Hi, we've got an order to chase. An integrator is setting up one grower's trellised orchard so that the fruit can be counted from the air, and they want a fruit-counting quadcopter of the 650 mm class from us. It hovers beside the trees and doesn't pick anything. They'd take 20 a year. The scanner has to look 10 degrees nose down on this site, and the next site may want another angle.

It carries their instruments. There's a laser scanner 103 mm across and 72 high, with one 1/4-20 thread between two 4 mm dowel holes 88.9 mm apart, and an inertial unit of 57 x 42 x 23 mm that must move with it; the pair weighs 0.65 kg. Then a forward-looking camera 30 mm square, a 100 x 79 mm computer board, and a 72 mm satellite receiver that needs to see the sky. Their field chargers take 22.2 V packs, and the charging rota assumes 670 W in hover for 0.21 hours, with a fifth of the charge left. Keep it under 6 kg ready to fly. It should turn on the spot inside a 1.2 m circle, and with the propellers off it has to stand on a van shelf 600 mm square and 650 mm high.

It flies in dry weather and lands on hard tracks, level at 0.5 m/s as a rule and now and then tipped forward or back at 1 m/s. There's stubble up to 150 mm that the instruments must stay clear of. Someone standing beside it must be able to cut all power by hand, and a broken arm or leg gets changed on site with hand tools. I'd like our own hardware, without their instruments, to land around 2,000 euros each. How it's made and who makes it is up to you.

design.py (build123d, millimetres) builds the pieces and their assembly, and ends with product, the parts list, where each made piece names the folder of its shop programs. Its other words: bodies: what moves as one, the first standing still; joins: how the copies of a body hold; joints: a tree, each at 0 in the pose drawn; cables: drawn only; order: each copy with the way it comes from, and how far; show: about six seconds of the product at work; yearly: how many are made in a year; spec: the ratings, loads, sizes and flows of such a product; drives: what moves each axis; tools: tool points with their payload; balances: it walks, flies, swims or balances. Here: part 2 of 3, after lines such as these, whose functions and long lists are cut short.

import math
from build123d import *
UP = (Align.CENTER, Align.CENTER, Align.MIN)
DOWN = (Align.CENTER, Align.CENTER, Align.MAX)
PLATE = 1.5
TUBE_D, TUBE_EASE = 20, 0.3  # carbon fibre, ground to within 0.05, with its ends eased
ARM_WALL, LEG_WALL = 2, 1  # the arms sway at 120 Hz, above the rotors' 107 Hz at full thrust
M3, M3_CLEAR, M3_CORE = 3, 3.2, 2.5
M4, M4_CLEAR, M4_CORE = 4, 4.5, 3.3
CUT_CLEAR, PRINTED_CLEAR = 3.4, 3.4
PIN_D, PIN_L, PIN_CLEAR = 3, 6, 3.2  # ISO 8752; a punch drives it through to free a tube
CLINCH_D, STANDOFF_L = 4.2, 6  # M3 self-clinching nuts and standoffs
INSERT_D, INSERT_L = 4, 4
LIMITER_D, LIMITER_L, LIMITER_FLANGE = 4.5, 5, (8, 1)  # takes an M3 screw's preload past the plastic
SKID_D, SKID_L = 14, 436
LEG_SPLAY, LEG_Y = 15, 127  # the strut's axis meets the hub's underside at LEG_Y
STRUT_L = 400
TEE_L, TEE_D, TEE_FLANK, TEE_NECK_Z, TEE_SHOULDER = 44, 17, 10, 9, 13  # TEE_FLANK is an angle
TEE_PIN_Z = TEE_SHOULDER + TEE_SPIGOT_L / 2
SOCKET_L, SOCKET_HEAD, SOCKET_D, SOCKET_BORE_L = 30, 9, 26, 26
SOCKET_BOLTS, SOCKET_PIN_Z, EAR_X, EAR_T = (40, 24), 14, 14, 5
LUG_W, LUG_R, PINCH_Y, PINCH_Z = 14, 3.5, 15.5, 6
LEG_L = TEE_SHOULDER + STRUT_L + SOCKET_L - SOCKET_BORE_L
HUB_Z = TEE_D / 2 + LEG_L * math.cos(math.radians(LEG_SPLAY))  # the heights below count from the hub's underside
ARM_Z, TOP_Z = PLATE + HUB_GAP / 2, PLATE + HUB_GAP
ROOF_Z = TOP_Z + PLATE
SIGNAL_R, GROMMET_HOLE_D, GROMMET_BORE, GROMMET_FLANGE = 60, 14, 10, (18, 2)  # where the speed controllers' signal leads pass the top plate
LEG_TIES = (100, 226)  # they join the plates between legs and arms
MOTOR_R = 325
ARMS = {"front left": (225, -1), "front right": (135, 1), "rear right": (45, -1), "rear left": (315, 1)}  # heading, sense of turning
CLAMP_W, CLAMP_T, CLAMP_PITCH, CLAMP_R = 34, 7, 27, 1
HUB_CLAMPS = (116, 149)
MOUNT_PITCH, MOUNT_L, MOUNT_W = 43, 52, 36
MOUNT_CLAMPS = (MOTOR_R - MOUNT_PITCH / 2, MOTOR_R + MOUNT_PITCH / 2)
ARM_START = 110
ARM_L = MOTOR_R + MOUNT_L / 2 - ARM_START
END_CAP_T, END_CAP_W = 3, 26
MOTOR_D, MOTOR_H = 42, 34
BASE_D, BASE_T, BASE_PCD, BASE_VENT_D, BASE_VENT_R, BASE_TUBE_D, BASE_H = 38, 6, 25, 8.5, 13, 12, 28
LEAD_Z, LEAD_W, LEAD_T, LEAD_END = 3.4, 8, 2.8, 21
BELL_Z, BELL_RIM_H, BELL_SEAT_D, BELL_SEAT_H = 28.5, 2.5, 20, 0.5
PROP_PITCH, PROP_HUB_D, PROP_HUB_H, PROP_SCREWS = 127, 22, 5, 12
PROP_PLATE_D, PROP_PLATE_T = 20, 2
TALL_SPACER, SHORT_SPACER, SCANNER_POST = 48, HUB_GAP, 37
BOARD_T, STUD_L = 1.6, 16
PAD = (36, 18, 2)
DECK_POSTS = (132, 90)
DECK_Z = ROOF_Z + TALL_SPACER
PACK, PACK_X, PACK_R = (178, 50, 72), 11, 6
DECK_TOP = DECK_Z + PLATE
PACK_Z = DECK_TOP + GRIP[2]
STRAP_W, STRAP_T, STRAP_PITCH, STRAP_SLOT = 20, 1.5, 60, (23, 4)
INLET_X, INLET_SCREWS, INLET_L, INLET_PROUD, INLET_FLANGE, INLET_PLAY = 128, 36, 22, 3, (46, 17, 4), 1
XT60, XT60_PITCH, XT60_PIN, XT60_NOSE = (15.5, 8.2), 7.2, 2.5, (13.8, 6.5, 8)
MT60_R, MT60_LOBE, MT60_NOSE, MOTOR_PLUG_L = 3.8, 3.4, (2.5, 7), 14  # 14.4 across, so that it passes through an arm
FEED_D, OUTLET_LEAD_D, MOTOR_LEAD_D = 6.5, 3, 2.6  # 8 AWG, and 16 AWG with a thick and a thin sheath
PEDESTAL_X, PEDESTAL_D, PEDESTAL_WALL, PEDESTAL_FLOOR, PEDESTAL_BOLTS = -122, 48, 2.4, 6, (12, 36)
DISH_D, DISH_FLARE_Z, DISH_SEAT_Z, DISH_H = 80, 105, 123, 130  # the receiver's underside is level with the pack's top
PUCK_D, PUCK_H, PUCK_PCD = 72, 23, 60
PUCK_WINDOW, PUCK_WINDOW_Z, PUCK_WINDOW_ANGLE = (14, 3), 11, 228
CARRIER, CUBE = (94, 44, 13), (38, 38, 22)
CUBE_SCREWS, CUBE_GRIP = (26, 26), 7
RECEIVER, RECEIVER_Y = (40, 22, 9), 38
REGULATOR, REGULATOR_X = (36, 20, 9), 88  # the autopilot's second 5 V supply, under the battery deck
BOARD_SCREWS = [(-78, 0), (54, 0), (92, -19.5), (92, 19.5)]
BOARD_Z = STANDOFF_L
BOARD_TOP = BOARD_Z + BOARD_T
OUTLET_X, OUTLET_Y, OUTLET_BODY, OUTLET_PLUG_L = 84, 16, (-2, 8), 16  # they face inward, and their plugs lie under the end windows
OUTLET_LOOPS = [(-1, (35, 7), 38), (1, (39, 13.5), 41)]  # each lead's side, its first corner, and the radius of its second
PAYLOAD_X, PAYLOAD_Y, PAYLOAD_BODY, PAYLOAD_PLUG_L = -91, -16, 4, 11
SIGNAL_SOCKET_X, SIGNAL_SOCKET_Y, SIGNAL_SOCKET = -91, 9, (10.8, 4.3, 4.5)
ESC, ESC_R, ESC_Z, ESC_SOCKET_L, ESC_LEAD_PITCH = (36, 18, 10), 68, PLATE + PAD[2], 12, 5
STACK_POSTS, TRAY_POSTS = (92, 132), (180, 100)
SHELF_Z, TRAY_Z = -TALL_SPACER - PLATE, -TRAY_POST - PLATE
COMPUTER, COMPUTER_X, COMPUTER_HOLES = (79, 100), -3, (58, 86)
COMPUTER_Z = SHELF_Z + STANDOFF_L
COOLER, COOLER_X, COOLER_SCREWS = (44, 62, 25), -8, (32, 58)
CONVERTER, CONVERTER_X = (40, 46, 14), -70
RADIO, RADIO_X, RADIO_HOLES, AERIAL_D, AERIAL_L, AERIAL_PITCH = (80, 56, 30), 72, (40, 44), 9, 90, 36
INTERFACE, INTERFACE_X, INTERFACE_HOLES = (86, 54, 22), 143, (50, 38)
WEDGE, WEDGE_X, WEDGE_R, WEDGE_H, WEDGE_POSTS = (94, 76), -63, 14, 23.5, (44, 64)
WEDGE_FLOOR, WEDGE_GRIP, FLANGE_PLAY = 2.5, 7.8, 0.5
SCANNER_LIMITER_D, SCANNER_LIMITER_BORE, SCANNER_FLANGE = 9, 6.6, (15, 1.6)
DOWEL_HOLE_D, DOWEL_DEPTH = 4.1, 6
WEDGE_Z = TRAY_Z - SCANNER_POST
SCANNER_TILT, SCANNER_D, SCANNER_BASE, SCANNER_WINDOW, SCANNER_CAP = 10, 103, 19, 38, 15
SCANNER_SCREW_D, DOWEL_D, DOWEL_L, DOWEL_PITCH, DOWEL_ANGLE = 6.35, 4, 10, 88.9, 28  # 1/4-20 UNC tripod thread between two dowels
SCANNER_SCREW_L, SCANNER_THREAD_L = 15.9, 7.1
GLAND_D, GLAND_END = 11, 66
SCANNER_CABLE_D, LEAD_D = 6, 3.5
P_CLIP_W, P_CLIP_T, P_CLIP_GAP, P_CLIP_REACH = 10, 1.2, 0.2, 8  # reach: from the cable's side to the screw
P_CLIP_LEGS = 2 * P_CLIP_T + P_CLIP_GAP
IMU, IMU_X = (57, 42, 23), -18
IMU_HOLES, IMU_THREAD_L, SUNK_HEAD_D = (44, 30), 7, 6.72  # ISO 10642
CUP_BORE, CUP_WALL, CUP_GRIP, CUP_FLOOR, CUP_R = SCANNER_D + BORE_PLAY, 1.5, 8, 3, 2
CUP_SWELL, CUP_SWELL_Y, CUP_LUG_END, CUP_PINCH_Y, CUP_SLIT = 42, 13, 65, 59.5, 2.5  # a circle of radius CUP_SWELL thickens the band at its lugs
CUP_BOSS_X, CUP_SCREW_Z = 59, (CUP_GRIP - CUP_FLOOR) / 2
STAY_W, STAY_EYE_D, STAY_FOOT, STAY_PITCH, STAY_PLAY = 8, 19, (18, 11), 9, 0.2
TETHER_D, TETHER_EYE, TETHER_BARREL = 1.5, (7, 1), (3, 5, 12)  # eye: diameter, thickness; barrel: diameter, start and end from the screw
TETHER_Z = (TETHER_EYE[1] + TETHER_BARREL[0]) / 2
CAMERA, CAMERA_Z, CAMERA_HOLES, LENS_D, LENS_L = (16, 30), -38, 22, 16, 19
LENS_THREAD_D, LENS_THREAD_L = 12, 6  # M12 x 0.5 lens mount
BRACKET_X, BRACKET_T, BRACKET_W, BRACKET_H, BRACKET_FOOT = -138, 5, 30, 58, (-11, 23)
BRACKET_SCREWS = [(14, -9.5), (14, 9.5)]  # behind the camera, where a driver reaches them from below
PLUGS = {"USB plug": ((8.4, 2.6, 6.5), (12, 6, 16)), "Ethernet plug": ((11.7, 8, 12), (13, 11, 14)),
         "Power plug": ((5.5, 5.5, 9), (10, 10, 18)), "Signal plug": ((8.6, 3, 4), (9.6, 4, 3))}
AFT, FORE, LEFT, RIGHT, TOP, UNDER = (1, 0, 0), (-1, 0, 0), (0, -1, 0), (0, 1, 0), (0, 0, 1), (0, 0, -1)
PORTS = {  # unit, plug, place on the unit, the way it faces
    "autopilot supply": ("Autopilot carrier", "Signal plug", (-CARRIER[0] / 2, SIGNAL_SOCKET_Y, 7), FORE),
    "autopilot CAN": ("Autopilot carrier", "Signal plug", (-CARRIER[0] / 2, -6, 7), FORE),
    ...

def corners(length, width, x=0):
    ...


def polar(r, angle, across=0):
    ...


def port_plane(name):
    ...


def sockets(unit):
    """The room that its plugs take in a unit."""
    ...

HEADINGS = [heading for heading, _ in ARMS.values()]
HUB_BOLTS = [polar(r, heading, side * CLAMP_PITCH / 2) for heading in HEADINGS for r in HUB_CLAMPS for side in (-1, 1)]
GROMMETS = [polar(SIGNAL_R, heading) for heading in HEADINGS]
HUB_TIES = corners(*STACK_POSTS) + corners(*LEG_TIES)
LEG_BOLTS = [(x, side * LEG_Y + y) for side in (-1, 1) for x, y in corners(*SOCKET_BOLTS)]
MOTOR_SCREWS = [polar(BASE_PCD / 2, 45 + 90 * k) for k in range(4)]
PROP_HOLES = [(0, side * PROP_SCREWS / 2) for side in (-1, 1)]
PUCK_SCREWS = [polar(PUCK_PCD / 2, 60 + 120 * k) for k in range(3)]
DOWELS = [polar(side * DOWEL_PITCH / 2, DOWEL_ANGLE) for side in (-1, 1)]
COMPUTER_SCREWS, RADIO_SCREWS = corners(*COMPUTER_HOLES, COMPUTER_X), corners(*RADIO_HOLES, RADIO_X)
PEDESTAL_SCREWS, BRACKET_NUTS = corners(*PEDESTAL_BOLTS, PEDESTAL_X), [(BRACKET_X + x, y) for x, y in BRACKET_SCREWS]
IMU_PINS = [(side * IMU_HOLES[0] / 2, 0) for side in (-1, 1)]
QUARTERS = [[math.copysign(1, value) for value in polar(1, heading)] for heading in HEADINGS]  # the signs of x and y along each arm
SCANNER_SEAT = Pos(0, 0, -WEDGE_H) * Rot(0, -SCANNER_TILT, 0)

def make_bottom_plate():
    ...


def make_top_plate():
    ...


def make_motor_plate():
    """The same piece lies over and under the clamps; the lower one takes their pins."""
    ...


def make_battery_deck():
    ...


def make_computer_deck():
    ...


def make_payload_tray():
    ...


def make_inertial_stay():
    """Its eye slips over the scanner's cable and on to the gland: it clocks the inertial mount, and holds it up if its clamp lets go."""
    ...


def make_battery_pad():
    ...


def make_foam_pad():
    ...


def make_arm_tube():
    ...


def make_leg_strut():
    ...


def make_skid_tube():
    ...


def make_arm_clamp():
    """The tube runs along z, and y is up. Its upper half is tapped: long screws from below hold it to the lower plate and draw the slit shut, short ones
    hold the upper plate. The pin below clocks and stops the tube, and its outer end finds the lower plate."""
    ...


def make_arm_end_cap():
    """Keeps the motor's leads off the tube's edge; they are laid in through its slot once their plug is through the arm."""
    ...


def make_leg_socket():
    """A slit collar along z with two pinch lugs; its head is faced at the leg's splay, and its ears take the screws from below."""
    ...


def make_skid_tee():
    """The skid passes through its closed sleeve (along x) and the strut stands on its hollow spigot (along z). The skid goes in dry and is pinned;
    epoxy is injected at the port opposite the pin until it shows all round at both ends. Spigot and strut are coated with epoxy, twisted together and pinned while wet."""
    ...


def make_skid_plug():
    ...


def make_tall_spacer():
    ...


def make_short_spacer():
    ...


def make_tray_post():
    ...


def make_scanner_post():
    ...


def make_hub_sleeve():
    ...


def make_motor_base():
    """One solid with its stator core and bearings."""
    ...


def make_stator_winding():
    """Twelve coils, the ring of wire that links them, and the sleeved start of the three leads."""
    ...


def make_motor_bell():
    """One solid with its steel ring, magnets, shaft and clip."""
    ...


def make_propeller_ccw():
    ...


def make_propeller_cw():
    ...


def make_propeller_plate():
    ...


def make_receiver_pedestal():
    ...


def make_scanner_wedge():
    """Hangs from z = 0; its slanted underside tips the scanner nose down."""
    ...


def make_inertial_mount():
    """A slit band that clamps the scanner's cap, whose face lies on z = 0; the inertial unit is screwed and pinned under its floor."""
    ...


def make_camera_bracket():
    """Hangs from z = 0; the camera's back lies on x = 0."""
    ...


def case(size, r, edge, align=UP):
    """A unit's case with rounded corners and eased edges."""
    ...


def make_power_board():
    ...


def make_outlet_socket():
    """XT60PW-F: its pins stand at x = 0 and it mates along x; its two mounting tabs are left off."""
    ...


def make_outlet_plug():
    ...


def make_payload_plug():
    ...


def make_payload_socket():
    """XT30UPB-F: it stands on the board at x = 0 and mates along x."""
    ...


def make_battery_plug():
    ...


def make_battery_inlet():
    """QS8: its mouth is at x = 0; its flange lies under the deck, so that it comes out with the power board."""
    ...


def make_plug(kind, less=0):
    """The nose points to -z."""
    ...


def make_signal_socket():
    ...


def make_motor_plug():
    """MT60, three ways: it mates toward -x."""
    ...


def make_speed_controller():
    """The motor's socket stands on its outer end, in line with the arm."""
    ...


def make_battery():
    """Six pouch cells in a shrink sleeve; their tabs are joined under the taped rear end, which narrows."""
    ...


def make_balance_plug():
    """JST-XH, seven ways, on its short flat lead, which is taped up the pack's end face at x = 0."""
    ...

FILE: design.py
def make_battery_strap():
    """Hook-and-loop webbing round pack and deck, with its ring and doubled end on the left; the pack's underside is z = 0."""
    low = PACK_Z - DECK_Z
    with BuildPart() as strap:
        with BuildSketch(Plane.YZ):
            for grow, mode in ((STRAP_T, Mode.ADD), (0, Mode.SUBTRACT)):
                with BuildSketch(mode=Mode.PRIVATE) as loop:
                    with Locations((0, -low - grow)):
                        Rectangle(PACK[1] + 2 * grow, PACK[2] + low + 2 * grow, align=(Align.CENTER, Align.MIN))
                    fillet(loop.vertices().group_by(Axis.Y)[-1], PACK_R + grow)
                    fillet(loop.vertices().group_by(Axis.Y)[0], 1 + grow)
                add(loop.sketch, mode=mode)
        extrude(amount=STRAP_W / 2, both=True)
        with Locations((0, -PACK[1] / 2 - STRAP_T, PACK[2] / 3)):
            Box(STRAP_W, STRAP_T, PACK[2] / 2, align=(Align.CENTER, Align.MAX, Align.CENTER))
        with Locations((0, -PACK[1] / 2 - STRAP_T, PACK[2] * 0.6)):
            Box(STRAP_W + 5, 3, 6, align=(Align.CENTER, Align.MAX, Align.CENTER))
    return strap.part


def make_autopilot_carrier():
    shell, rooms = case(CARRIER, 5, 1.5), sockets("Autopilot carrier")
    with BuildPart() as carrier:
        add(shell)
        with Locations(*corners(*CUBE_SCREWS)):
            Hole(M3_CLEAR / 2)
            Cylinder(3.1, CARRIER[2] - CUBE_GRIP, align=UP, mode=Mode.SUBTRACT)
        add(rooms, mode=Mode.SUBTRACT)
    return carrier.part


def make_autopilot_cube():
    with BuildPart() as cube:
        Box(*CUBE, align=UP)
        chamfer(cube.edges().filter_by(Axis.Z), 3)
        chamfer(cube.edges().group_by(Axis.Z)[-1], 2)
        with Locations(*corners(*CUBE_SCREWS)):
            Cylinder(M3 / 2, 7, align=UP, mode=Mode.SUBTRACT)
    return cube.part


def make_control_receiver():
    shell, rooms = case(RECEIVER, 2, 1), sockets("Control receiver")
    with BuildPart() as receiver:
        add(shell)
        for side in (-1, 1):
            with Locations(Plane((side * 4, RECEIVER[1] / 2 - 2, RECEIVER[2] - 3), z_dir=(side * 0.35, 1, 0))):
                Cylinder(0.9, 60, align=UP)  # aerial
        add(rooms, mode=Mode.SUBTRACT)
    return receiver.part


def make_satellite_receiver():
    with BuildPart() as puck:
        Cylinder(PUCK_D / 2, PUCK_H, align=UP)
        fillet(puck.edges().sort_by(Axis.Z)[-1], 9)
        with Locations(*PUCK_SCREWS):
            Cylinder(M3 / 2, 7, align=UP, mode=Mode.SUBTRACT)
        with Locations((0, 0, PUCK_H)):
            Cylinder(5, 1)  # arming switch
        with BuildSketch(Plane((*polar(PUCK_D / 2, PUCK_WINDOW_ANGLE), PUCK_WINDOW_Z), x_dir=(*polar(1, PUCK_WINDOW_ANGLE + 90), 0), z_dir=(*polar(1, PUCK_WINDOW_ANGLE), 0))):
            SlotOverall(*PUCK_WINDOW)  # the status lamp's window
        extrude(amount=-1.2, mode=Mode.SUBTRACT)
    return puck.part


def make_computer():
    """The carrier board with its row of sockets aft and the camera's socket forward."""
    rooms = sockets("Computer")
    with BuildPart() as computer:
        with BuildSketch():
            RectangleRounded(*COMPUTER, 3)
        extrude(amount=BOARD_T)
        with Locations(*corners(*COMPUTER_HOLES), *corners(*COOLER_SCREWS, COOLER_X)):
            Hole(M3_CLEAR / 2)
        for name, width, height in (("supply", 11, 15), ("serial", 11, 17), ("inertial", 14, 16), ("scanner", 16, 17), ("radio", 14, 16)):
            with Locations((COMPUTER[0] / 2, PORTS["computer " + name][2][1], 0)):
                Box(17, width, height, align=(Align.MAX, Align.CENTER, Align.MIN))
        with Locations((-COMPUTER[0] / 2, 0, 0)):
            Box(8, 11, 8, align=(Align.MIN, Align.CENTER, Align.MIN))
        add(rooms, mode=Mode.SUBTRACT)
    return computer.part


def make_computer_cooler():
    """The processor module under its finned sink and fan."""
    length, width, height = COOLER
    with BuildPart() as cooler:
        Box(length, width + 8, 7, align=UP)
        with GridLocations(length / 11, 0, 11, 1):
            Box(1.2, width, height - 7, align=UP)
        with Locations((0, 0, height - 7)):
            Box(length - 2, length - 2, 7, align=UP)
        with BuildSketch(Plane.XY.offset(height)):
            Circle(length / 2 - 3)
            Circle(length / 5, mode=Mode.SUBTRACT)
            with PolarLocations(length / 3, 7):
                Rectangle(length / 2.6, 1.5, rotation=25, mode=Mode.SUBTRACT)
        extrude(amount=-7, mode=Mode.SUBTRACT)
        with Locations(*corners(*COOLER_SCREWS)):
            Cylinder(M3 / 2, 6, align=UP, mode=Mode.SUBTRACT)
    return cooler.part


def make_converter():
    with BuildPart() as converter:
        Box(*CONVERTER, align=UP)
        fillet(converter.edges().filter_by(Axis.Z), 2)
        with Locations((CONVERTER[0] / 4 + 2, 0, CONVERTER[2])):
            with GridLocations(0, 5, 1, 8):
                Box(CONVERTER[0] / 2, 2.5, 3, align=DOWN, mode=Mode.SUBTRACT)  # cooling ribs
    return converter.part


def make_backup_regulator():
    """It hangs from z = 0."""
    return case(REGULATOR, 2, 1, DOWN)


def make_data_radio():
    shell, rooms = case(RADIO, 4, 2, DOWN), sockets("Data radio")
    with BuildPart() as aerial:
        Cylinder(AERIAL_D / 2, AERIAL_L, align=UP)
        fillet(aerial.edges().sort_by(Axis.Z)[-1], AERIAL_D / 3)
        Cylinder(AERIAL_D / 2 + 1, 18, align=UP)
    with BuildPart() as radio:
        add(shell)
        with Locations(*[Location((RADIO[0] / 2, side * AERIAL_PITCH / 2, -RADIO[2] / 2 + 3), (0, 90, 0)) for side in (-1, 1)]):
            add(aerial.part)
        with Locations(*corners(*RADIO_HOLES)):
            Cylinder(M3 / 2, 8, align=DOWN, mode=Mode.SUBTRACT)
        add(rooms, mode=Mode.SUBTRACT)
    return radio.part


def make_scanner_interface():
    shell, rooms = case(INTERFACE, 10, 7), sockets("Scanner interface")
    with BuildPart() as box:
        add(shell)
        with Locations(*corners(*INTERFACE_HOLES)):
            Cylinder(M3 / 2, 8, align=UP, mode=Mode.SUBTRACT)
        add(rooms, mode=Mode.SUBTRACT)
    return box.part


def make_scanner_base():
    """The scanner hangs upside down from z = 0."""
    with BuildPart() as base:
        Cylinder(SCANNER_D / 2, SCANNER_BASE, align=DOWN)
        chamfer(base.edges().sort_by(Axis.Z)[-1], 1)
        with Locations(Location((0, 0, -SCANNER_BASE / 2), (0, 90, 0))):
            Cylinder(GLAND_D / 2, GLAND_END, align=UP)
        Cylinder(SCANNER_SCREW_D / 2, SCANNER_THREAD_L, align=DOWN, mode=Mode.SUBTRACT)
        with Locations(*DOWELS):
            Cylinder(DOWEL_D / 2 + 0.05, 5.5, align=DOWN, mode=Mode.SUBTRACT)
    return base.part


def make_scanner_window():
    with BuildPart() as window:
        with Locations((0, 0, -SCANNER_BASE)):
            Cylinder(SCANNER_D / 2 - 1, SCANNER_WINDOW, align=DOWN)
    return window.part


def make_scanner_cap():
    with BuildPart() as cap:
        with Locations((0, 0, -SCANNER_BASE - SCANNER_WINDOW)):
            Cylinder(SCANNER_D / 2, SCANNER_CAP, align=DOWN)
        fillet(cap.edges().sort_by(Axis.Z)[0], 3)
    return cap.part


def make_inertial_unit():
    shell, rooms = case(IMU, 4, 3, DOWN), sockets("Inertial unit")
    with BuildPart() as unit:
        add(shell)
        with Locations(*corners(*IMU_HOLES)):
            Cylinder(M3 / 2, IMU_THREAD_L, align=DOWN, mode=Mode.SUBTRACT)
        with Locations(*IMU_PINS):
            Cylinder(PIN_D / 2, PIN_L - CUP_FLOOR + 1, align=DOWN, mode=Mode.SUBTRACT)
        add(rooms, mode=Mode.SUBTRACT)
    return unit.part


def make_camera():
    """It looks along -x from its back at x = 0."""
    depth, side = CAMERA
    rooms = sockets("Camera")
    with BuildPart() as camera:
        with BuildSketch(Plane.YZ):
            RectangleRounded(side, side, 3)
        extrude(amount=-depth)
        with BuildSketch(Plane.YZ):
            with GridLocations(CAMERA_HOLES, CAMERA_HOLES, 2, 2):
                Circle(M3 / 2)
        extrude(amount=-7, mode=Mode.SUBTRACT)
        with BuildSketch(Plane.YZ.offset(-depth)):
            Circle(LENS_THREAD_D / 2)
        extrude(amount=LENS_THREAD_L + 2, mode=Mode.SUBTRACT)
        add(rooms, mode=Mode.SUBTRACT)
    return camera.part


def make_camera_lens():
    """Its lock ring bears on the camera's face at z = 0."""
    with BuildPart() as lens:
        Cylinder(LENS_D / 2 - 0.5, 2, align=UP)
        with Locations((0, 0, LENS_L)):
            Cylinder(LENS_THREAD_D / 2, LENS_L + LENS_THREAD_L, align=DOWN)
            Cylinder(LENS_D / 2, LENS_L - 4, align=DOWN)
            Cone(LENS_D / 2 - 3.5, LENS_D / 2 - 1.5, 1.5, align=DOWN, mode=Mode.SUBTRACT)
    return lens.part


# ---------------------------------------------------------------- fasteners

def make_button_screw(length, d=M3):
    """ISO 7380."""
    head, high, key = 0.95 * d, 0.55 * d, {M3: 2, M4: 2.5}[d]
    with BuildPart() as screw:
        with BuildSketch(Plane.XZ):
            with BuildLine():
                Polyline((0.4 * d, high), (0, high), (0, -length), (d / 2 - 0.35, -length), (d / 2, 0.35 - length), (d / 2, 0), (head, 0), (head, 0.25))
                RadiusArc((head, 0.25), (0.4 * d, high), -d)
            make_face()
        revolve(axis=Axis.Z)
        with BuildSketch(Plane.XY.offset(high)):
            RegularPolygon(key / 2, 6, major_radius=False)
        extrude(amount=-high * 2 / 3, mode=Mode.SUBTRACT)
    return screw.part


def make_cap_screw(length, d=M3, head=5.5, key=2.5):
    """ISO 4762."""
    with BuildPart() as screw:
        Cylinder(head / 2, d, align=UP)
        Cylinder(d / 2, length, align=DOWN)
        chamfer([screw.edges().sort_by(Axis.Z)[k] for k in (0, -1)], d / 10)
        with BuildSketch(Plane.XY.offset(d)):
            RegularPolygon(key / 2, 6, major_radius=False)
        extrude(amount=-d / 2, mode=Mode.SUBTRACT)
    return screw.part


def make_sunk_screw(length):
    """ISO 10642 M3."""
    with BuildPart() as screw:
        Cone(M3 / 2, SUNK_HEAD_D / 2, (SUNK_HEAD_D - M3) / 2, align=DOWN)
        Cylinder(M3 / 2, length, align=DOWN)
        chamfer(screw.edges().sort_by(Axis.Z)[0], 0.3)
        with BuildSketch():
            RegularPolygon(1, 6, major_radius=False)
        extrude(amount=-1.1, mode=Mode.SUBTRACT)
    return screw.part


def make_spring_pin():
    """ISO 8752, as fitted."""
    with BuildPart() as pin:
        Cylinder(PIN_D / 2, PIN_L, align=DOWN)
        chamfer(pin.edges().filter_by(GeomType.CIRCLE), 0.3)
        Hole(0.3 * PIN_D)
        Box(PIN_D, 0.12 * PIN_D, PIN_L, align=(Align.MIN, Align.CENTER, Align.MAX), mode=Mode.SUBTRACT)
    return pin.part


def make_stud():
    """ISO 4026 M3."""
    with BuildPart() as stud:
        Cylinder(M3 / 2, STUD_L, align=DOWN)
        chamfer(stud.edges().sort_by(Axis.Z)[0], 0.35)
        with BuildSketch():
            RegularPolygon(0.75, 6, major_radius=False)
        extrude(amount=-2, mode=Mode.SUBTRACT)
    return stud.part


def make_grommet():
    """The plate's upper face lies on z = 0."""
    d, thick = GROMMET_FLANGE
    with BuildPart() as grommet:
        with Locations((0, 0, thick / 2), (0, 0, -PLATE - thick / 2)):
            Cylinder(d / 2, thick)
        fillet(grommet.edges().filter_by(GeomType.CIRCLE), 0.4 * thick)
        Cylinder(GROMMET_HOLE_D / 2, PLATE, align=DOWN)
        Hole(GROMMET_BORE / 2)
    return grommet.part


def make_clinch_nut():
    with BuildPart() as nut:
        Cylinder(3.15, 1.5, align=UP)
        Cylinder(CLINCH_D / 2, 0.9, align=DOWN)
        Hole(M3 / 2)
    return nut.part


def make_insert():
    with BuildPart() as insert:
        Cylinder(INSERT_D / 2, INSERT_L, align=DOWN)
        Hole(M3 / 2)
    return insert.part


def make_standoff():
    """Its head, which is pressed flush into the sheet's far face at z = 0, is left off."""
    with BuildPart() as standoff:
        Cylinder(CLINCH_D / 2, STANDOFF_L, align=UP)
        Hole(M3 / 2)
    return standoff.part


def limiter(d, bore, length, flange):
    """Its flange stands on z = 0; its knurled shank is drawn plain."""
    with BuildPart() as part:
        Cylinder(flange[0] / 2, flange[1], align=UP)
        Cylinder(d / 2, length, align=DOWN)
        Hole(bore / 2)
    return part.part


def make_limiter():
    return limiter(LIMITER_D, M3_CLEAR, LIMITER_L, LIMITER_FLANGE)


def make_scanner_limiter():
    return limiter(SCANNER_LIMITER_D, SCANNER_LIMITER_BORE, WEDGE_GRIP, SCANNER_FLANGE)


def p_clip(d):
    """Its screw stands at the origin, its legs lie on z = 0, and the cable runs along x on the -y side."""
    r, aside = d / 2 + P_CLIP_T, d / 2 + P_CLIP_REACH
    with BuildPart() as clip:
        with BuildSketch(Plane.YZ):
            with Locations((-aside, r)):
                Circle(r)
            with Locations((-aside, 0)):
                Rectangle(aside + P_CLIP_W / 2, P_CLIP_LEGS, align=Align.MIN)
            with Locations((-aside, r)):
                Circle(d / 2, mode=Mode.SUBTRACT)
            with Locations((-aside, P_CLIP_T)):
                Rectangle(aside + P_CLIP_W / 2, P_CLIP_GAP, align=Align.MIN, mode=Mode.SUBTRACT)
        extrude(amount=P_CLIP_W / 2, both=True)
        fillet(clip.edges().filter_by(Axis.Z).group_by(Axis.Y)[-1], P_CLIP_W * 0.4)
        Hole(PRINTED_CLEAR / 2)
    return clip.part


def make_cable_clip():
    return p_clip(SCANNER_CABLE_D)


def make_lead_clip():
    return p_clip(LEAD_D)


def make_tether_eye():
    """Its screw stands at the origin, it lies on z = 0, and the wire leaves its barrel along x."""
    (d, thick), (barrel, start, end) = TETHER_EYE, TETHER_BARREL
    with BuildPart() as eye:
        Cylinder(d / 2, thick, align=UP)
        Box(start + 1, d / 2, thick, align=(Align.MIN, Align.CENTER, Align.MIN))
        with Locations(Location((start, 0, TETHER_Z), (0, 90, 0))):
            Cylinder(barrel / 2, end - start, align=UP)
        Hole(M3_CLEAR / 2)
    return eye.part


def make_dowel():
    with BuildPart() as dowel:
        Cylinder(DOWEL_D / 2, DOWEL_L, align=UP)
        chamfer(dowel.edges().filter_by(GeomType.CIRCLE), 0.4)
    return dowel.part


# ---------------------------------------------------------------- places

HUB = Pos(0, 0, HUB_Z)
FLIP = Rot(180, 0, 0)
ALONG = Location(Plane((0, 0, 0), x_dir=(0, 1, 0), z_dir=(1, 0, 0)))  # z along the arm, y up
ARM = [HUB * Rot(0, 0, heading) for heading in HEADINGS]
MOUNT = [arm * Pos(MOTOR_R, 0, 0) for arm in ARM]
CLAMP = [arm * Pos(r, 0, ARM_Z) for radii in (HUB_CLAMPS, MOUNT_CLAMPS) for arm in ARM for r in radii]  # eight in the hub, then eight under the motors
MOTOR = [mount * Pos(0, 0, ROOF_Z) for mount in MOUNT]
ROTOR = [motor * Rot(0, 0, -heading) for motor, heading in zip(MOTOR, HEADINGS)]
SENSES = [sense for _, sense in ARMS.values()]
LEG = [HUB * Rot(0, 0, turn) * Pos(0, LEG_Y, 0) * Rot(LEG_SPLAY, 0, 0) for turn in (180, 0)]
SKID = [leg * Pos(0, 0, -LEG_L) for leg in LEG]
PEDESTAL = HUB * Pos(PEDESTAL_X, 0, ROOF_Z)
BRACKET = HUB * Pos(BRACKET_X, 0, 0)
WEDGE_AT = HUB * Pos(WEDGE_X, 0, WEDGE_Z)
SCANNER = WEDGE_AT * SCANNER_SEAT
SCANNER_END = SCANNER * Pos(0, 0, -SCANNER_BASE - SCANNER_WINDOW - SCANNER_CAP)
STAY_SCREW = [SCANNER_END * Pos(CUP_BOSS_X + PLATE, side * STAY_PITCH / 2, CUP_SCREW_Z) * Rot(0, 90, 0) for side in (-1, 1)]
TETHER_AT = [STAY_SCREW[1] * Rot(0, 0, 165), HUB * Pos(STACK_POSTS[0] / 2, STACK_POSTS[1] / 2, TRAY_Z) * Rot(0, 0, -140) * FLIP]
LEG_PIN = [p for leg, skid in zip(LEG, SKID) for p in (
    skid * Pos(0, -TEE_D / 2, 0) * Rot(90, 0, 0), skid * Pos(0, -TUBE_D / 2, TEE_PIN_Z) * Rot(90, 0, 0), leg * Pos(SOCKET_D / 2, 0, SOCKET_PIN_Z - SOCKET_L) * Rot(0, 90, 0))]
LIMITER = [WEDGE_AT * Pos(x, y, -LIMITER_L) * FLIP for x, y in corners(*WEDGE_POSTS)] + [BRACKET * Pos(x, y, -LIMITER_L) * FLIP for x, y in BRACKET_SCREWS]
BATTERY = HUB * Pos(PACK_X, 0, PACK_Z)
INLET = HUB * Pos(INLET_X, 0, DECK_TOP + INLET_PROUD) * Rot(0, -90, 0) * FLIP
OUTLET = [HUB * Pos(i * OUTLET_X, j * OUTLET_Y, BOARD_TOP + XT60[1] / 2) * Rot(0, 0, 90 + i * 90) for i, j in QUARTERS]
PAYLOAD = HUB * Pos(PAYLOAD_X, PAYLOAD_Y, BOARD_Z) * Rot(0, 90, 0) * FLIP
SCANNER_CLIP = HUB * Pos(*RADIO_SCREWS[1], TRAY_Z + PLATE)
INERTIAL_CLIP = HUB * Pos(*RADIO_SCREWS[0], TRAY_Z + PLATE) * Rot(0, 0, 180)
UNIT = {
    "Autopilot carrier": HUB * Pos(0, 0, ROOF_Z + PAD[2]),
    "Control receiver": HUB * Pos(0, RECEIVER_Y, ROOF_Z + PAD[2]),
    "Signal socket": HUB * Pos(SIGNAL_SOCKET_X, SIGNAL_SOCKET_Y, BOARD_TOP) * Rot(0, 0, 90),
    "Computer": HUB * Pos(COMPUTER_X, 0, COMPUTER_Z),
    "Camera": BRACKET * Pos(0, 0, CAMERA_Z),
    "Inertial unit": SCANNER_END * Pos(IMU_X, 0, -CUP_FLOOR),
    "Data radio": HUB * Pos(RADIO_X, 0, TRAY_Z),
    "Scanner interface": HUB * Pos(INTERFACE_X, 0, TRAY_Z + PLATE),
}
PLUGGED = {name: UNIT[port[0]] * port_plane(name).location for name, port in PORTS.items()}


def at(points, z, frame=HUB, turn=Location()):
    return [frame * Pos(x, y, z) * turn for x, y in points]


def plugs_of(kind):
    return [name for name, port in PORTS.items() if port[1] == kind]


if __name__ == "__main__":
    motor_plate, arm_clamp, arm_tube, end_cap = make_motor_plate(), make_arm_clamp(), make_arm_tube(), make_arm_end_cap()
    motor_base, stator_winding, motor_bell = make_motor_base(), make_stator_winding(), make_motor_bell()
    propeller_cw, propeller_ccw, propeller_plate = make_propeller_cw(), make_propeller_ccw(), make_propeller_plate()
    leg_socket, leg_strut, skid_tee, skid_tube, skid_plug = make_leg_socket(), make_leg_strut(), make_skid_tee(), make_skid_tube(), make_skid_plug()
    hub_sleeve, tall_spacer, short_spacer, tray_post, scanner_post = make_hub_sleeve(), make_tall_spacer(), make_short_spacer(), make_tray_post(), make_scanner_post()
    foam_pad, speed_controller, strap, standoff, dowel = make_foam_pad(), make_speed_controller(), make_battery_strap(), make_standoff(), make_dowel()
    outlet_socket, outlet_plug, motor_plug, grommet = make_outlet_socket(), make_outlet_plug(), make_motor_plug(), make_grommet()
    plug = {kind: make_plug(kind) for kind in PLUGS}
    screw_6, screw_8, screw_10, screw_12 = (make_button_screw(length) for length in (6, 8, 10, 12))
    pinch_screw, clamp_bolt, sunk_screw = make_cap_screw(12), make_cap_screw(20), make_sunk_screw(8)
    leg_bolt, sleeve_screw, tether_eye = make_cap_screw(16, M4, 7, 3), make_button_screw(10, M4), make_tether_eye()
    pin, clinch_nut, insert, stud, small_limiter, lead_clip = make_spring_pin(), make_clinch_nut(), make_insert(), make_stud(), make_limiter(), make_lead_clip()
    assembly = Compound(children=[
        HUB * make_bottom_plate(),  # Bottom plate-1
        HUB * Pos(0, 0, TOP_Z) * make_top_plate(),  # Top plate-1
        *[p * grommet for p in at(GROMMETS, ROOF_Z)],  # Grommet
        *[p * hub_sleeve for p in at(LEG_BOLTS, PLATE)],  # Hub sleeve
        *[p * sleeve_screw for p in at(LEG_BOLTS, ROOF_Z)],  # Sleeve screw
        *[p * short_spacer for p in at(HUB_TIES, PLATE)],  # Hub tie
        *[p * screw_8 for p in at(corners(*LEG_TIES), 0, turn=FLIP)],  # Tie screw
        *[p * screw_8 for p in at(HUB_BOLTS + HUB_TIES, ROOF_Z)],  # Plate screw
        *[p * ALONG * arm_clamp for p in CLAMP],  # Arm clamp
        *[p * Pos(0, 0, -ARM_Z) * FLIP * pin for p in CLAMP],  # Clamp pin
        *[p * clamp_bolt for p in at(HUB_BOLTS, 0, turn=FLIP)],  # Hub bolt
        *[p * clamp_bolt for mount in MOUNT for p in at(corners(MOUNT_PITCH, CLAMP_PITCH), 0, mount, FLIP)],  # Clamp bolt
        *[p * screw_8 for mount in MOUNT for p in at(corners(MOUNT_PITCH, CLAMP_PITCH), ROOF_Z, mount)],  # Mount screw
        *[arm * Pos(ARM_START, 0, ARM_Z) * ALONG * arm_tube for arm in ARM],  # Arm tube
        *[mount * Pos(0, 0, z) * motor_plate for mount in MOUNT for z in (0, TOP_Z)],  # Motor plate
        *[mount * Pos(MOUNT_L / 2 + END_CAP_T, 0, ARM_Z) * Rot(0, -90, 0) * end_cap for mount in MOUNT],  # Arm end cap
        *[p * screw_6 for mount in MOUNT for p in at(MOTOR_SCREWS, TOP_Z, mount, FLIP)],  # Motor screw
        *[motor * motor_base for motor in MOTOR],  # Motor base
        *[motor * stator_winding for motor in MOTOR],  # Stator winding
        *[rotor * motor_bell for rotor in ROTOR],  # Motor bell
        *[rotor * Pos(0, 0, MOTOR_H) * propeller_cw for rotor, sense in zip(ROTOR, SENSES) if sense < 0],  # Propeller CW
        *[rotor * Pos(0, 0, MOTOR_H) * propeller_ccw for rotor, sense in zip(ROTOR, SENSES) if sense > 0],  # Propeller CCW
        *[rotor * Pos(0, 0, MOTOR_H + PROP_HUB_H) * propeller_plate for rotor in ROTOR],  # Propeller plate
        *[p * screw_12 for rotor in ROTOR for p in at(PROP_HOLES, MOTOR_H + PROP_HUB_H + PROP_PLATE_T, rotor)],  # Propeller screw
        *[leg * Pos(0, 0, -SOCKET_L) * leg_socket for leg in LEG],  # Leg socket
        *[leg * Pos(LUG_W / 2, side * PINCH_Y, PINCH_Z - SOCKET_L) * Rot(0, 90, 0) * pinch_screw for leg in LEG for side in (-1, 1)],  # Pinch screw
        *[p * leg_bolt for p in at(LEG_BOLTS, -EAR_T, turn=FLIP)],  # Leg bolt
        *[p * pin for p in LEG_PIN],  # Leg pin
        *[skid * Pos(0, 0, TEE_SHOULDER) * leg_strut for skid in SKID],  # Leg strut
        *[skid * skid_tee for skid in SKID],  # Skid tee
        *[skid * Pos(-SKID_L / 2, 0, 0) * ALONG * skid_tube for skid in SKID],  # Skid tube
        *[skid * Rot(0, side * 90, 0) * Pos(0, 0, SKID_L / 2) * skid_plug for skid in SKID for side in (-1, 1)],  # Skid plug
        *[p * standoff for p in at(BOARD_SCREWS, 0) + at(COMPUTER_SCREWS, SHELF_Z)],  # Standoff
        *[p * screw_6 for p in at(BOARD_SCREWS, BOARD_TOP)],  # Board screw
        *[p * screw_6 for p in at(COMPUTER_SCREWS, COMPUTER_Z + BOARD_T)],  # Computer screw
        HUB * Pos(0, 0, BOARD_Z) * make_power_board(),  # Power board-1
        *[p * outlet_socket for p in OUTLET],  # Outlet socket
        *[p * Pos(OUTLET_BODY[1], 0, 0) * outlet_plug for p in OUTLET],  # Outlet plug
        PAYLOAD * make_payload_socket(),  # Payload socket-1
        PAYLOAD * Pos(PAYLOAD_BODY, 0, 0) * make_payload_plug(),  # Payload plug-1
        UNIT["Signal socket"] * make_signal_socket(),  # Signal socket-1
        *[arm * Pos(ESC_R, 0, PLATE) * foam_pad for arm in ARM],  # Foam pad
        *[p * foam_pad for p in at([(-CARRIER[0] / 3, 0), (CARRIER[0] / 3, 0)], ROOF_Z, turn=Rot(0, 0, 90)) + at([(0, RECEIVER_Y)], ROOF_Z)],  # Foam pad
        *[p * foam_pad for p in at([(CONVERTER_X, -PAD[1] / 2 - 1), (CONVERTER_X, PAD[1] / 2 + 1)], TRAY_Z + PLATE) + at([(REGULATOR_X, 0)], DECK_Z, turn=FLIP)],  # Foam pad
        *[arm * Pos(ESC_R, 0, ESC_Z) * speed_controller for arm in ARM],  # Speed controller
        *[arm * Pos(ESC_R + ESC[0] / 2, 0, ARM_Z) * motor_plug for arm in ARM],  # Motor plug
        UNIT["Autopilot carrier"] * make_autopilot_carrier(),  # Autopilot carrier-1
        UNIT["Autopilot carrier"] * Pos(0, 0, CARRIER[2]) * make_autopilot_cube(),  # Autopilot cube-1
        *[p * screw_12 for p in at(corners(*CUBE_SCREWS), CARRIER[2] - CUBE_GRIP, UNIT["Autopilot carrier"], FLIP)],  # Cube screw
        UNIT["Control receiver"] * make_control_receiver(),  # Control receiver-1
        PEDESTAL * make_receiver_pedestal(),  # Receiver pedestal-1
        PEDESTAL * Pos(0, 0, DISH_SEAT_Z) * make_satellite_receiver(),  # Satellite receiver-1
        *[p * screw_8 for p in at(PUCK_SCREWS, DISH_SEAT_Z - 3, PEDESTAL, FLIP)],  # Receiver screw
        *[p * insert for p in at(PEDESTAL_SCREWS, ROOF_Z, turn=FLIP)],  # Insert
        *[p * screw_6 for p in at(PEDESTAL_SCREWS, TOP_Z, turn=FLIP)],  # Bracket screw
        *[p * tall_spacer for p in at(corners(*DECK_POSTS), ROOF_Z)],  # Deck spacer
        *[p * screw_8 for p in at(corners(*DECK_POSTS), TOP_Z, turn=FLIP) + at(corners(*DECK_POSTS), DECK_TOP)],  # Deck screw
        HUB * Pos(0, 0, DECK_Z) * make_battery_deck(),  # Battery deck-1
        HUB * Pos(PACK_X, 0, DECK_TOP) * make_battery_pad(),  # Battery pad-1
        BATTERY * make_battery(),  # Battery-1
        BATTERY * Pos(PACK[0] / 2, -10, 36) * make_balance_plug(),  # Balance plug-1
        *[p * strap for p in at([(-STRAP_PITCH / 2, 0), (STRAP_PITCH / 2, 0)], PACK_Z)],  # Battery strap
        INLET * make_battery_inlet(),  # Battery inlet-1
        INLET * make_battery_plug(),  # Battery plug-1
        HUB * Pos(REGULATOR_X, 0, DECK_Z - PAD[2]) * make_backup_regulator(),  # Backup regulator-1
        *[p * screw_6 for p in at([(INLET_X, -INLET_SCREWS / 2), (INLET_X, INLET_SCREWS / 2)], DECK_TOP)],  # Inlet screw
        *[p * tall_spacer for p in at(corners(*STACK_POSTS), -TALL_SPACER)],  # Computer spacer
        *[p * stud for p in at(corners(*STACK_POSTS), (PLATE + STUD_L) / 2) + at(corners(*STACK_POSTS), SHELF_Z + (PLATE - STUD_L) / 2, turn=FLIP)],  # Stud
        HUB * Pos(0, 0, SHELF_Z) * make_computer_deck(),  # Computer deck-1
        UNIT["Computer"] * make_computer(),  # Computer-1
        UNIT["Computer"] * Pos(COOLER_X, 0, BOARD_T) * make_computer_cooler(),  # Computer cooler-1
        *[p * screw_6 for p in at(corners(*COOLER_SCREWS, COOLER_X), 0, UNIT["Computer"], FLIP)],  # Cooler screw
        *[p * short_spacer for p in at(corners(*STACK_POSTS), TRAY_Z + PLATE)],  # Tray spacer
        *[p * tray_post for p in at(corners(*TRAY_POSTS), TRAY_Z + PLATE)],  # Tray post
        *[p * screw_8 for p in at(corners(*TRAY_POSTS), PLATE) + at(corners(*STACK_POSTS)[:3], TRAY_Z, turn=FLIP)
          + at(corners(*STACK_POSTS)[3:], TRAY_Z - TETHER_EYE[1], turn=FLIP) + at(corners(*TRAY_POSTS), TRAY_Z, turn=FLIP)],  # Tray screw
        HUB * Pos(0, 0, TRAY_Z) * make_payload_tray(),  # Payload tray-1
        HUB * Pos(CONVERTER_X, 0, TRAY_Z + PLATE + PAD[2]) * make_converter(),  # Converter-1
        UNIT["Data radio"] * make_data_radio(),  # Data radio-1
        UNIT["Scanner interface"] * make_scanner_interface(),  # Scanner interface-1
        *[p * screw_8 for p in at(corners(*INTERFACE_HOLES, INTERFACE_X), TRAY_Z, turn=FLIP) + at(RADIO_SCREWS[2:], TRAY_Z + PLATE)],  # Unit screw
        SCANNER_CLIP * make_cable_clip(),  # Cable clip-1
        *[p * lead_clip for p in (INERTIAL_CLIP, STAY_SCREW[0])],  # Lead clip
        *[p * Pos(0, 0, P_CLIP_LEGS) * screw_10 for p in (SCANNER_CLIP, INERTIAL_CLIP, STAY_SCREW[0])],  # Clip screw
        *[p * scanner_post for p in at(corners(*WEDGE_POSTS), 0, WEDGE_AT)],  # Scanner post
        *[p * screw_8 for p in at(corners(*WEDGE_POSTS), SCANNER_POST + PLATE, WEDGE_AT)],  # Post screw
        *[p * small_limiter for p in LIMITER],  # Limiter
        *[p * Pos(0, 0, LIMITER_FLANGE[1]) * screw_12 for p in LIMITER[:4]],  # Wedge screw
        WEDGE_AT * make_scanner_wedge(),  # Scanner wedge-1
        *[p * dowel for p in at(DOWELS, DOWEL_DEPTH - DOWEL_L, SCANNER)],  # Dowel
        SCANNER * Pos(0, 0, WEDGE_GRIP) * make_scanner_limiter(),  # Scanner limiter-1
        SCANNER * Pos(0, 0, WEDGE_GRIP + SCANNER_FLANGE[1]) * make_cap_screw(SCANNER_SCREW_L, SCANNER_SCREW_D, 9.5, 4.8),  # Scanner screw-1
        SCANNER * make_scanner_base(),  # Scanner base-1
        SCANNER * make_scanner_window(),  # Scanner window-1
        SCANNER * make_scanner_cap(),  # Scanner cap-1
        SCANNER_END * make_inertial_mount(),  # Inertial mount-1
        SCANNER_END * Pos(LUG_W / 2, CUP_PINCH_Y, CUP_SCREW_Z) * Rot(0, 90, 0) * pinch_screw,  # Band screw-1
        SCANNER * Pos(CUP_BOSS_X, 0, -SCANNER_BASE / 2) * ALONG * make_inertial_stay(),  # Inertial stay-1
        *[p * tether_eye for p in TETHER_AT],  # Tether eye
        STAY_SCREW[1] * Pos(0, 0, TETHER_EYE[1]) * screw_8,  # Stay screw-1
        UNIT["Inertial unit"] * make_inertial_unit(),  # Inertial unit-1
        *[p * sunk_screw for p in at(corners(*IMU_HOLES), CUP_FLOOR, UNIT["Inertial unit"])],  # Inertial screw
        *[p * pin for p in at(IMU_PINS, CUP_FLOOR, UNIT["Inertial unit"])],  # Inertial pin
        BRACKET * make_camera_bracket(),  # Camera bracket-1
        *[p * clinch_nut for p in at(BRACKET_NUTS, PLATE)],  # Foot nut
        *[p * Pos(0, 0, LIMITER_FLANGE[1]) * screw_10 for p in LIMITER[4:]],  # Foot screw
        UNIT["Camera"] * make_camera(),  # Camera-1
        UNIT["Camera"] * Pos(-CAMERA[0], 0, 0) * Rot(0, -90, 0) * make_camera_lens(),  # Camera lens-1
        *[p * screw_10 for p in at(corners(CAMERA_HOLES, CAMERA_HOLES), BRACKET_T, UNIT["Camera"] * Rot(0, 90, 0))],  # Camera screw
        *[PLUGGED[name] * plug["USB plug"] for name in plugs_of("USB plug")],  # USB plug
        *[PLUGGED[name] * plug["Ethernet plug"] for name in plugs_of("Ethernet plug")],  # Ethernet plug
        *[PLUGGED[name] * plug["Power plug"] for name in plugs_of("Power plug")],  # Power plug
        *[PLUGGED[name] * plug["Signal plug"] for name in plugs_of("Signal plug")],  # Signal plug
    ])


# ---------------------------------------------------------------- product

def copies(name, first, last=None):
    return [f"{name}-{k}" for k in range(first, (last or first) + 1)]

def one(name):
    return f"{name}-1"


def plug_copy(port):
    kind = PORTS[port][1]
    return f"{kind}-{plugs_of(kind).index(port) + 1}"


def point(frame, x=0, y=0, z=0):
    return (frame * Pos(x, y, z)).position


def way(frame, x=0, y=0, z=0):
    return list((point(frame, x, y, z) - frame.position).normalized())


def tapped(points, start, end, d=M3, pitch=0.5):
    return [{"male": False, "d": d, "pitch": pitch, "from": [x, y, start], "to": [x, y, end]} for x, y in points]


def made(folder, material, finish, **more):
    return {"folder": folder, "material": material, "finish": finish, **more}


def unit(name, material, finish, grams, **more):
    return {"bought": name, "material": material, "finish": finish, "grams": grams, **more}


def cable(d, finish, *corner_points):
    """A lead that runs straight from corner to corner and rounds each one with a little over three diameters' radius."""
    points = [p if isinstance(p, Vector) else point(HUB, *p) for p in corner_points]
    heads = [(b - a).normalized() for a, b in zip(points, points[1:])]
    through = [(points[0], heads[0])]
    for corner, before, after in zip(points[1:], heads, heads[1:]):
        turn = math.radians(before.get_angle(after))
        reach = max(3.3 * d * math.tan(turn / 2), d)
        through += [(corner - before * reach, before), (corner + after * reach, after)]
    through.append((points[-1], heads[-1]))
    return {"d": d, "finish": finish, "through": [["frame", list(p), list(head)] for p, head in through]}


def lead(port, straight):
    """Where a plug's lead begins, and the first corner, straight ahead of it."""
    grip = PLUGS[PORTS[port][1]][1][2]
    return [point(PLUGGED[port], z=grip), point(PLUGGED[port], z=grip + straight)]


def eye(clip, d, along=0):
    """A point on the line through a P-clip."""
    return point(clip, along, -d / 2 - P_CLIP_REACH, d / 2 + P_CLIP_T)


def through_clip(clip, d, *places):
    """Points on the line through a P-clip on the tray, at these values of x."""
    return [Vector(x, eye(clip, d).Y, eye(clip, d).Z) for x in places]


def outlet_leads(k):
    """From a plug inward, and round in a loop to the inner end of its speed controller."""
    (i, j), plug_end, high, low = QUARTERS[k], OUTLET_X - OUTLET_BODY[1] - OUTLET_PLUG_L, BOARD_TOP + XT60[1] / 2, ESC_Z + ESC[2] - OUTLET_LEAD_D
    leads = []
    for side, corner, r in OUTLET_LOOPS:
        y, across = OUTLET_Y + side * XT60_PITCH / 2, -side * ESC_LEAD_PITCH / 2
        places = [(plug_end, y, high), (plug_end - 4, y, high), (*corner, high), (*polar(r, 45, across), low), (*polar(ESC_R - ESC[0] / 2, 45, across), low)]
        leads.append(cable(OUTLET_LEAD_D, dict(POLES)[side * i * j], *[(i * x, j * y, z) for x, y, z in places]))
    return leads


def motor_lead(arm, phase):
    """From its contact in the plug through the arm and the end cap, and round to the motor."""
    y, z = polar(MT60_R, 90 - 120 * phase)
    return cable(MOTOR_LEAD_D, "black silicone", *[point(arm, r, y, ARM_Z + z) for r in (ESC_R + ESC[0] / 2 + MOTOR_PLUG_L, HUB_CLAMPS[1])],
                 *[point(arm, r, phase * LEAD_W / 3, z) for r, z in ((MOTOR_R, ARM_Z), (LOOP_R, ARM_Z), (LOOP_R, ROOF_Z + LEAD_Z), (MOTOR_R + LEAD_END, ROOF_Z + LEAD_Z))])


def put(names, side=TOP, travel=40, **more):
    return {"put": [names] if isinstance(names, str) else names, "from": list(side), "travel": travel, **more}


def plug_in(*ports):
    return [put(plug_copy(port), way(PLUGGED[port], z=1), PLUGS[PORTS[port][1]][0][2] + 2) for port in ports]


def arm_steps(k):
    """The motor's plug is drawn through the tube on a wire, on the bench, before the end cap goes in."""
    n, inward, outward, four, root, tip = k + 1, way(ARM[k], -1), way(ARM[k], 1), (4 * k + 1, 4 * k + 4), (2 * k + 1, 2 * k + 2), (2 * k + 9, 2 * k + 10)
    return [
        {"group": f"motor seat {n}", "steps": [{"put": [f"Motor plate-{2 * n}"]}, put([f"{name}-{n}" for name in MOTOR_PARTS]), put(copies("Motor screw", *four), UNDER, 15)]},
        {"group": f"arm {n}", "steps": [
            {"put": [f"Arm tube-{n}"]}, put(copies("Arm clamp", *root), inward, 60), put(copies("Arm clamp", *tip), outward, 60), put(copies("Clamp pin", *root) + copies("Clamp pin", *tip), UNDER, 10),
            put(f"Motor plate-{2 * k + 1}", UNDER), put(copies("Clamp bolt", *four), UNDER, 25), put(f"@motor seat {n}"), put(copies("Mount screw", *four)), put(f"Arm end cap-{n}", outward, 20)]},
    ]


def leg_steps(k):
    n, leg = k + 1, LEG[k]
    skid_pin, tee_pin, socket_pin = (put(f"Leg pin-{m + 1}", way(LEG_PIN[m], z=1), 10) for m in range(3 * k, 3 * n))
    return {"group": f"leg {n}", "steps": [
        {"put": [f"Skid tee-{n}"]}, put(f"Skid tube-{n}", way(leg, 1), SKID_L), skid_pin, put(f"Skid plug-{2 * k + 1}", way(leg, -1), 20), put(f"Skid plug-{2 * n}", way(leg, 1), 20),
        put(f"Leg strut-{n}", way(leg, z=1)), tee_pin, put(f"Leg socket-{n}", way(leg, z=1)), socket_pin, put(copies("Pinch screw", 2 * k + 1, 2 * n), way(leg, 1), 20)]}


SHEET, ALLOY, PRINT = "aluminium 7075-T6", "aluminium 6061-T6", "ASA"
BLACK, RED, CARBON = "black anodised", "#c4202a anodised", "#1b1c1e plastic"
MOTOR_NAME, MOTOR_PARTS = "brushless outrunner motor 3515, 400 KV, shaft 4, balanced, 22.2 V 25 A", ("Motor base", "Stator winding", "Motor bell")
TUBE_NAME = "roll-wrapped carbon fibre tube {} x {} wall, ground, supplied cut to {:g} and jig-drilled"
SCANNER_NAME = "16-line laser scanner (lidar) 103 x 72, 12 V 8 W"
PACK_NAME = "lithium polymer battery pack 6S 22.2 V 8000 mAh 25C with balance lead"
PIECES = {
    "Bottom plate": made("bottom_plate", SHEET, BLACK),
    "Top plate": made("top_plate", SHEET, BLACK),
    "Motor plate": made("motor_plate", SHEET, BLACK),
    "Battery deck": made("battery_deck", SHEET, BLACK),
    "Computer deck": made("computer_deck", SHEET, BLACK),
    "Payload tray": made("payload_tray", SHEET, BLACK),
    "Inertial stay": made("inertial_stay", SHEET, BLACK),
    "Inertial mount": made("inertial_mount", ALLOY, "aluminium"),
    "Arm clamp": made("arm_clamp", ALLOY, BLACK),
    "Skid tee": made("skid_tee", ALLOY, BLACK),
    "Leg socket": made("leg_socket", ALLOY, BLACK),
    "Hub sleeve": made("hub_sleeve", ALLOY, RED),
    "Hub tie": made("short_spacer", ALLOY, BLACK),
    "Deck spacer": made("tall_spacer", ALLOY, RED),
    "Computer spacer": made("tall_spacer", ALLOY, BLACK),
    "Tray spacer": made("short_spacer", ALLOY, RED),
    "Tray post": made("tray_post", ALLOY, BLACK),
    "Scanner post": made("scanner_post", ALLOY, BLACK),
    "Propeller plate": made("propeller_plate", ALLOY, BLACK),
    "Arm end cap": made("arm_end_cap", PRINT, "#1a2a78 plastic"),
    "Receiver pedestal": made("receiver_pedestal", PRINT, "#ffa412 plastic"),
    "Scanner wedge": made("scanner_wedge", "ABS", "#0c3a96 plastic"),
    "Camera bracket": made("camera_bracket", PRINT, "black plastic"),
    "Battery pad": made("battery_pad", "rubber EPDM", "black rubber"),
    "Foam pad": made("foam_pad", "foam", "dark grey foam"),
    "Power board": made("power_board", "FR4", "black"),
    "Arm tube": unit(TUBE_NAME.format(TUBE_D, ARM_WALL, ARM_L), "carbon fibre", CARBON, 42),
    "Leg strut": unit(TUBE_NAME.format(TUBE_D, LEG_WALL, STRUT_L), "carbon fibre", CARBON, 37),
    "Skid tube": unit(TUBE_NAME.format(SKID_D, LEG_WALL, SKID_L), "carbon fibre", CARBON, 28),
    "Motor base": unit(MOTOR_NAME, "aluminium", BLACK, 77, threads=tapped(MOTOR_SCREWS, 0, BASE_T)),
    "Stator winding": unit(MOTOR_NAME, "copper", "copper", 30),
    "Motor bell": unit(MOTOR_NAME, "aluminium", BLACK, 61, threads=tapped(PROP_HOLES, MOTOR_H, BELL_Z)),
    "Propeller CW": unit("carbon fibre propeller 15 x 5 inch, clockwise", "carbon fibre", "#202226 plastic", 21),
    "Propeller CCW": unit("carbon fibre propeller 15 x 5 inch, anticlockwise", "carbon fibre", "#202226 plastic", 21),
    "Speed controller": unit("brushless speed controller (ESC) for multirotors, 6S 25.2 V 45 A, with MT60 socket, sleeved", "circuit board", "black plastic", 18),
    "Skid plug": unit("rubber end plug for tube dia. 14 x 1, head dia. 17", "rubber EPDM", "black rubber", 2.3),
    "Battery": unit(PACK_NAME, "lithium polymer cells", "#b4ccd8 plastic", 1150),
    "Balance plug": unit(PACK_NAME, "nylon", "white plastic", 3),
    "Battery strap": unit("hook-and-loop battery strap 20 x 300 with ring", "fabric", "#3a4652 fabric", 8),
    "Battery inlet": unit("QS8 panel socket with flange, 110 A continuous", "nylon", "#30342e plastic", 17, threads=[
        {"male": False, "d": M3, "pitch": 0.5, "from": [-INLET_PROUD - PLATE, y, 0], "to": [-INLET_PROUD - PLATE - INLET_FLANGE[2], y, 0]} for y in (-INLET_SCREWS / 2, INLET_SCREWS / 2)]),
    "Battery plug": unit("QS8-S anti-spark plug, 110 A continuous", "nylon", "#30342e plastic", 14),
    "Outlet socket": unit("XT60PW-F board socket, 30 A continuous", "nylon", "yellow plastic", 4),
    "Outlet plug": unit("XT60-M plug, 30 A continuous", "nylon", "yellow plastic", 3.5),
    "Motor plug": unit("MT60 plug, 3 ways, 30 A continuous", "nylon", "yellow plastic", 4),
    "Payload socket": unit("XT30UPB-F upright board socket, 15 A continuous", "nylon", "yellow plastic", 1),
    "Payload plug": unit("XT30U-M plug, 15 A continuous", "nylon", "yellow plastic", 1),
    "Signal socket": unit("JST GH upright board socket, 6 ways", "nylon", "white plastic", 0.3),
    "Signal plug": unit("JST GH plug, 6 ways", "nylon", "white plastic", 0.2),
    "USB plug": unit("USB-C plug of a moulded lead", "PVC", "black plastic", 2),
    "Ethernet plug": unit("RJ45 plug of a patch lead", "PVC", "white plastic", 3),
    "Power plug": unit("DC plug 5.5 x 2.5, 5 A", "PVC", "#d8481c plastic", 3),
    "Autopilot carrier": unit("autopilot carrier circuit board with 80-way socket, two supply inputs and powered ports, 5 V 0.5 W", "circuit board in an ABS shell", "#26282c plastic", 40),
    "Autopilot cube": unit("autopilot flight controller module with inertial sensors, 5 V 3 W", "aluminium", "#f8601c paint", 34, threads=tapped(corners(*CUBE_SCREWS), 0, 7)),
    "Control receiver": unit("radio control receiver 2.4 GHz with two aerials, 5 V 0.5 W", "ABS", "black plastic", 12),
    "Satellite receiver": unit("GNSS receiver with compass and arming switch, CAN, 5 V 1 W", "ABS", "#33322c plastic", 50, threads=tapped(PUCK_SCREWS, 0, 7)),
    "Computer": unit("single-board computer 100 x 79, 12 V 25 W", "circuit board", "#202822 plastic", 85),
    "Computer cooler": unit("processor cooler: finned heat sink with fan, fed by its board", "aluminium", BLACK, 70, threads=tapped(corners(*COOLER_SCREWS), 0, 6)),
    "Converter": unit("DC-DC converter module 18-36 V to 12 V 60 W, potted", "aluminium", "#5a1414 anodised", 48),
    "Backup regulator": unit("step-down regulator module 9-36 V to 5 V 3 A, with a 1 A fuse in its lead, sleeved", "circuit board", "black plastic", 12),
    "Data radio": unit("data radio 5 GHz with two aerials, USB, 12 V 6 W", "aluminium", "#14181c paint", 80, threads=tapped(corners(*RADIO_HOLES), 0, -8)),
    "Scanner interface": unit("laser scanner interface box with fuse, Ethernet, 12 V", "ABS", "#4c5256 plastic", 70, threads=tapped(corners(*INTERFACE_HOLES), 0, 8)),
    "Scanner base": unit(SCANNER_NAME, "aluminium", "aluminium", 260, threads=tapped([(0, 0)], 0, -SCANNER_THREAD_L, SCANNER_SCREW_D, 1.27)),
    "Scanner window": unit(SCANNER_NAME, "polycarbonate", "#0c1e1c plastic", 250),
    "Scanner cap": unit(SCANNER_NAME, "aluminium", "aluminium", 80),
    "Inertial unit": unit("inertial measurement unit 57 x 42 x 23, USB, 5 V 0.6 W", "aluminium", "#d8501e paint", 55, threads=tapped(corners(*IMU_HOLES), 0, -IMU_THREAD_L)),
    "Camera": unit("USB colour camera 30 x 30 with M12 lens mount, 5 V 2 W", "aluminium", BLACK, 22, threads=[
        *[{"male": False, "d": M3, "pitch": 0.5, "from": [0, y, z], "to": [-7, y, z]} for y, z in corners(CAMERA_HOLES, CAMERA_HOLES)],
        {"male": False, "d": LENS_THREAD_D, "pitch": 0.5, "from": [-CAMERA[0], 0, 0], "to": [LENS_THREAD_L + 2 - CAMERA[0], 0, 0]}]),
    "Camera lens": unit("M12 board lens, 3.6 mm, with lock ring", "aluminium", "aluminium", 7, threads=[{"male": True, "d": LENS_THREAD_D, "pitch": 0.5, "from": [0, 0, 0], "to": [0, 0, -LENS_THREAD_L]}]),
    "Scanner screw": unit("socket cap screw 1/4-20 UNC x 5/8", "stainless steel", "stainless steel", 7, threads=[{"male": True, "d": SCANNER_SCREW_D, "pitch": 1.27, "from": [0, 0, 0], "to": [0, 0, -SCANNER_SCREW_L]}]),
    "Grommet": unit("rubber grommet for a 14 mm hole, 14 x 10, 1.5 mm panel", "rubber", "black rubber", 1.1, flexible=True),
    "Limiter": unit("flanged compression limiter for M3, knurled, 4.5 x 5", "brass", "brass", 0.7),
    "Scanner limiter": unit("flanged compression limiter for 1/4 inch, knurled, 9 x 7.8", "brass", "brass", 3.9),
    **{name: unit("slotted spring pin ISO 8752 3 x 6, stainless", "stainless spring steel 301", "stainless steel", 0.2) for name in ("Clamp pin", "Leg pin", "Inertial pin")},
    "Cable clip": unit("nylon P-clip 6 mm, 10 wide, M3", "nylon", "black plastic", 0.65, flexible=True),
    "Lead clip": unit("nylon P-clip 3.5 mm, 10 wide, M3", "nylon", "black plastic", 0.45, flexible=True),
    "Tether eye": unit("crimp eye for M3 and 1.5 mm wire rope", "stainless steel", "stainless steel", 0.7),
    "Standoff": {"bought": "STANDOFF M3x6", "finish": "stainless steel"},  # these and the nuts are of the hardened grade, which clinches in 7075
    "Foot nut": {"bought": "CLINCH M3", "finish": "stainless steel"},
    "Dowel": {"bought": "ISO2338 4x10"},
    "Insert": {"bought": "INSERT M3x4"},
    # Screws and studs that touch only metal go in with medium thread locker. It cracks ABS and ASA, so all the others have a nylon patch and go in dry.
    **{name: {"bought": code, "finish": "blackened steel"} for code, names in {
        "ISO4762 M4x16": ("Leg bolt",), "ISO7380 M4x10": ("Sleeve screw",), "ISO4762 M3x20": ("Hub bolt", "Clamp bolt"), "ISO4762 M3x12": ("Pinch screw", "Band screw"),
        "ISO7380 M3x6": ("Cooler screw", "Motor screw", "Board screw", "Computer screw", "Bracket screw", "Inlet screw"),
        "ISO7380 M3x8": ("Plate screw", "Tie screw", "Mount screw", "Receiver screw", "Deck screw", "Tray screw", "Unit screw", "Post screw", "Stay screw"),
        "ISO7380 M3x10": ("Camera screw", "Clip screw", "Foot screw"), "ISO7380 M3x12": ("Propeller screw", "Cube screw", "Wedge screw"),
        "ISO10642 M3x8": ("Inertial screw",), "ISO4026 M3x16": ("Stud",)}.items() for name in names},
}

PROPELLERS = ["Propeller CW-1", "Propeller CCW-1", "Propeller CW-2", "Propeller CCW-2"]
ROTORS = [name + " rotor" for name in ARMS]
PADDED = [*[("Bottom plate-1", f"Speed controller-{n}") for n in range(1, 5)], *[("Top plate-1", "Autopilot carrier-1")] * 2, ("Top plate-1", "Control receiver-1"),
          *[("Payload tray-1", "Converter-1")] * 2, ("Battery deck-1", "Backup regulator-1")]
BOARD_SOCKETS = [*copies("Outlet socket", 1, 4), "Payload socket-1", "Signal socket-1"]
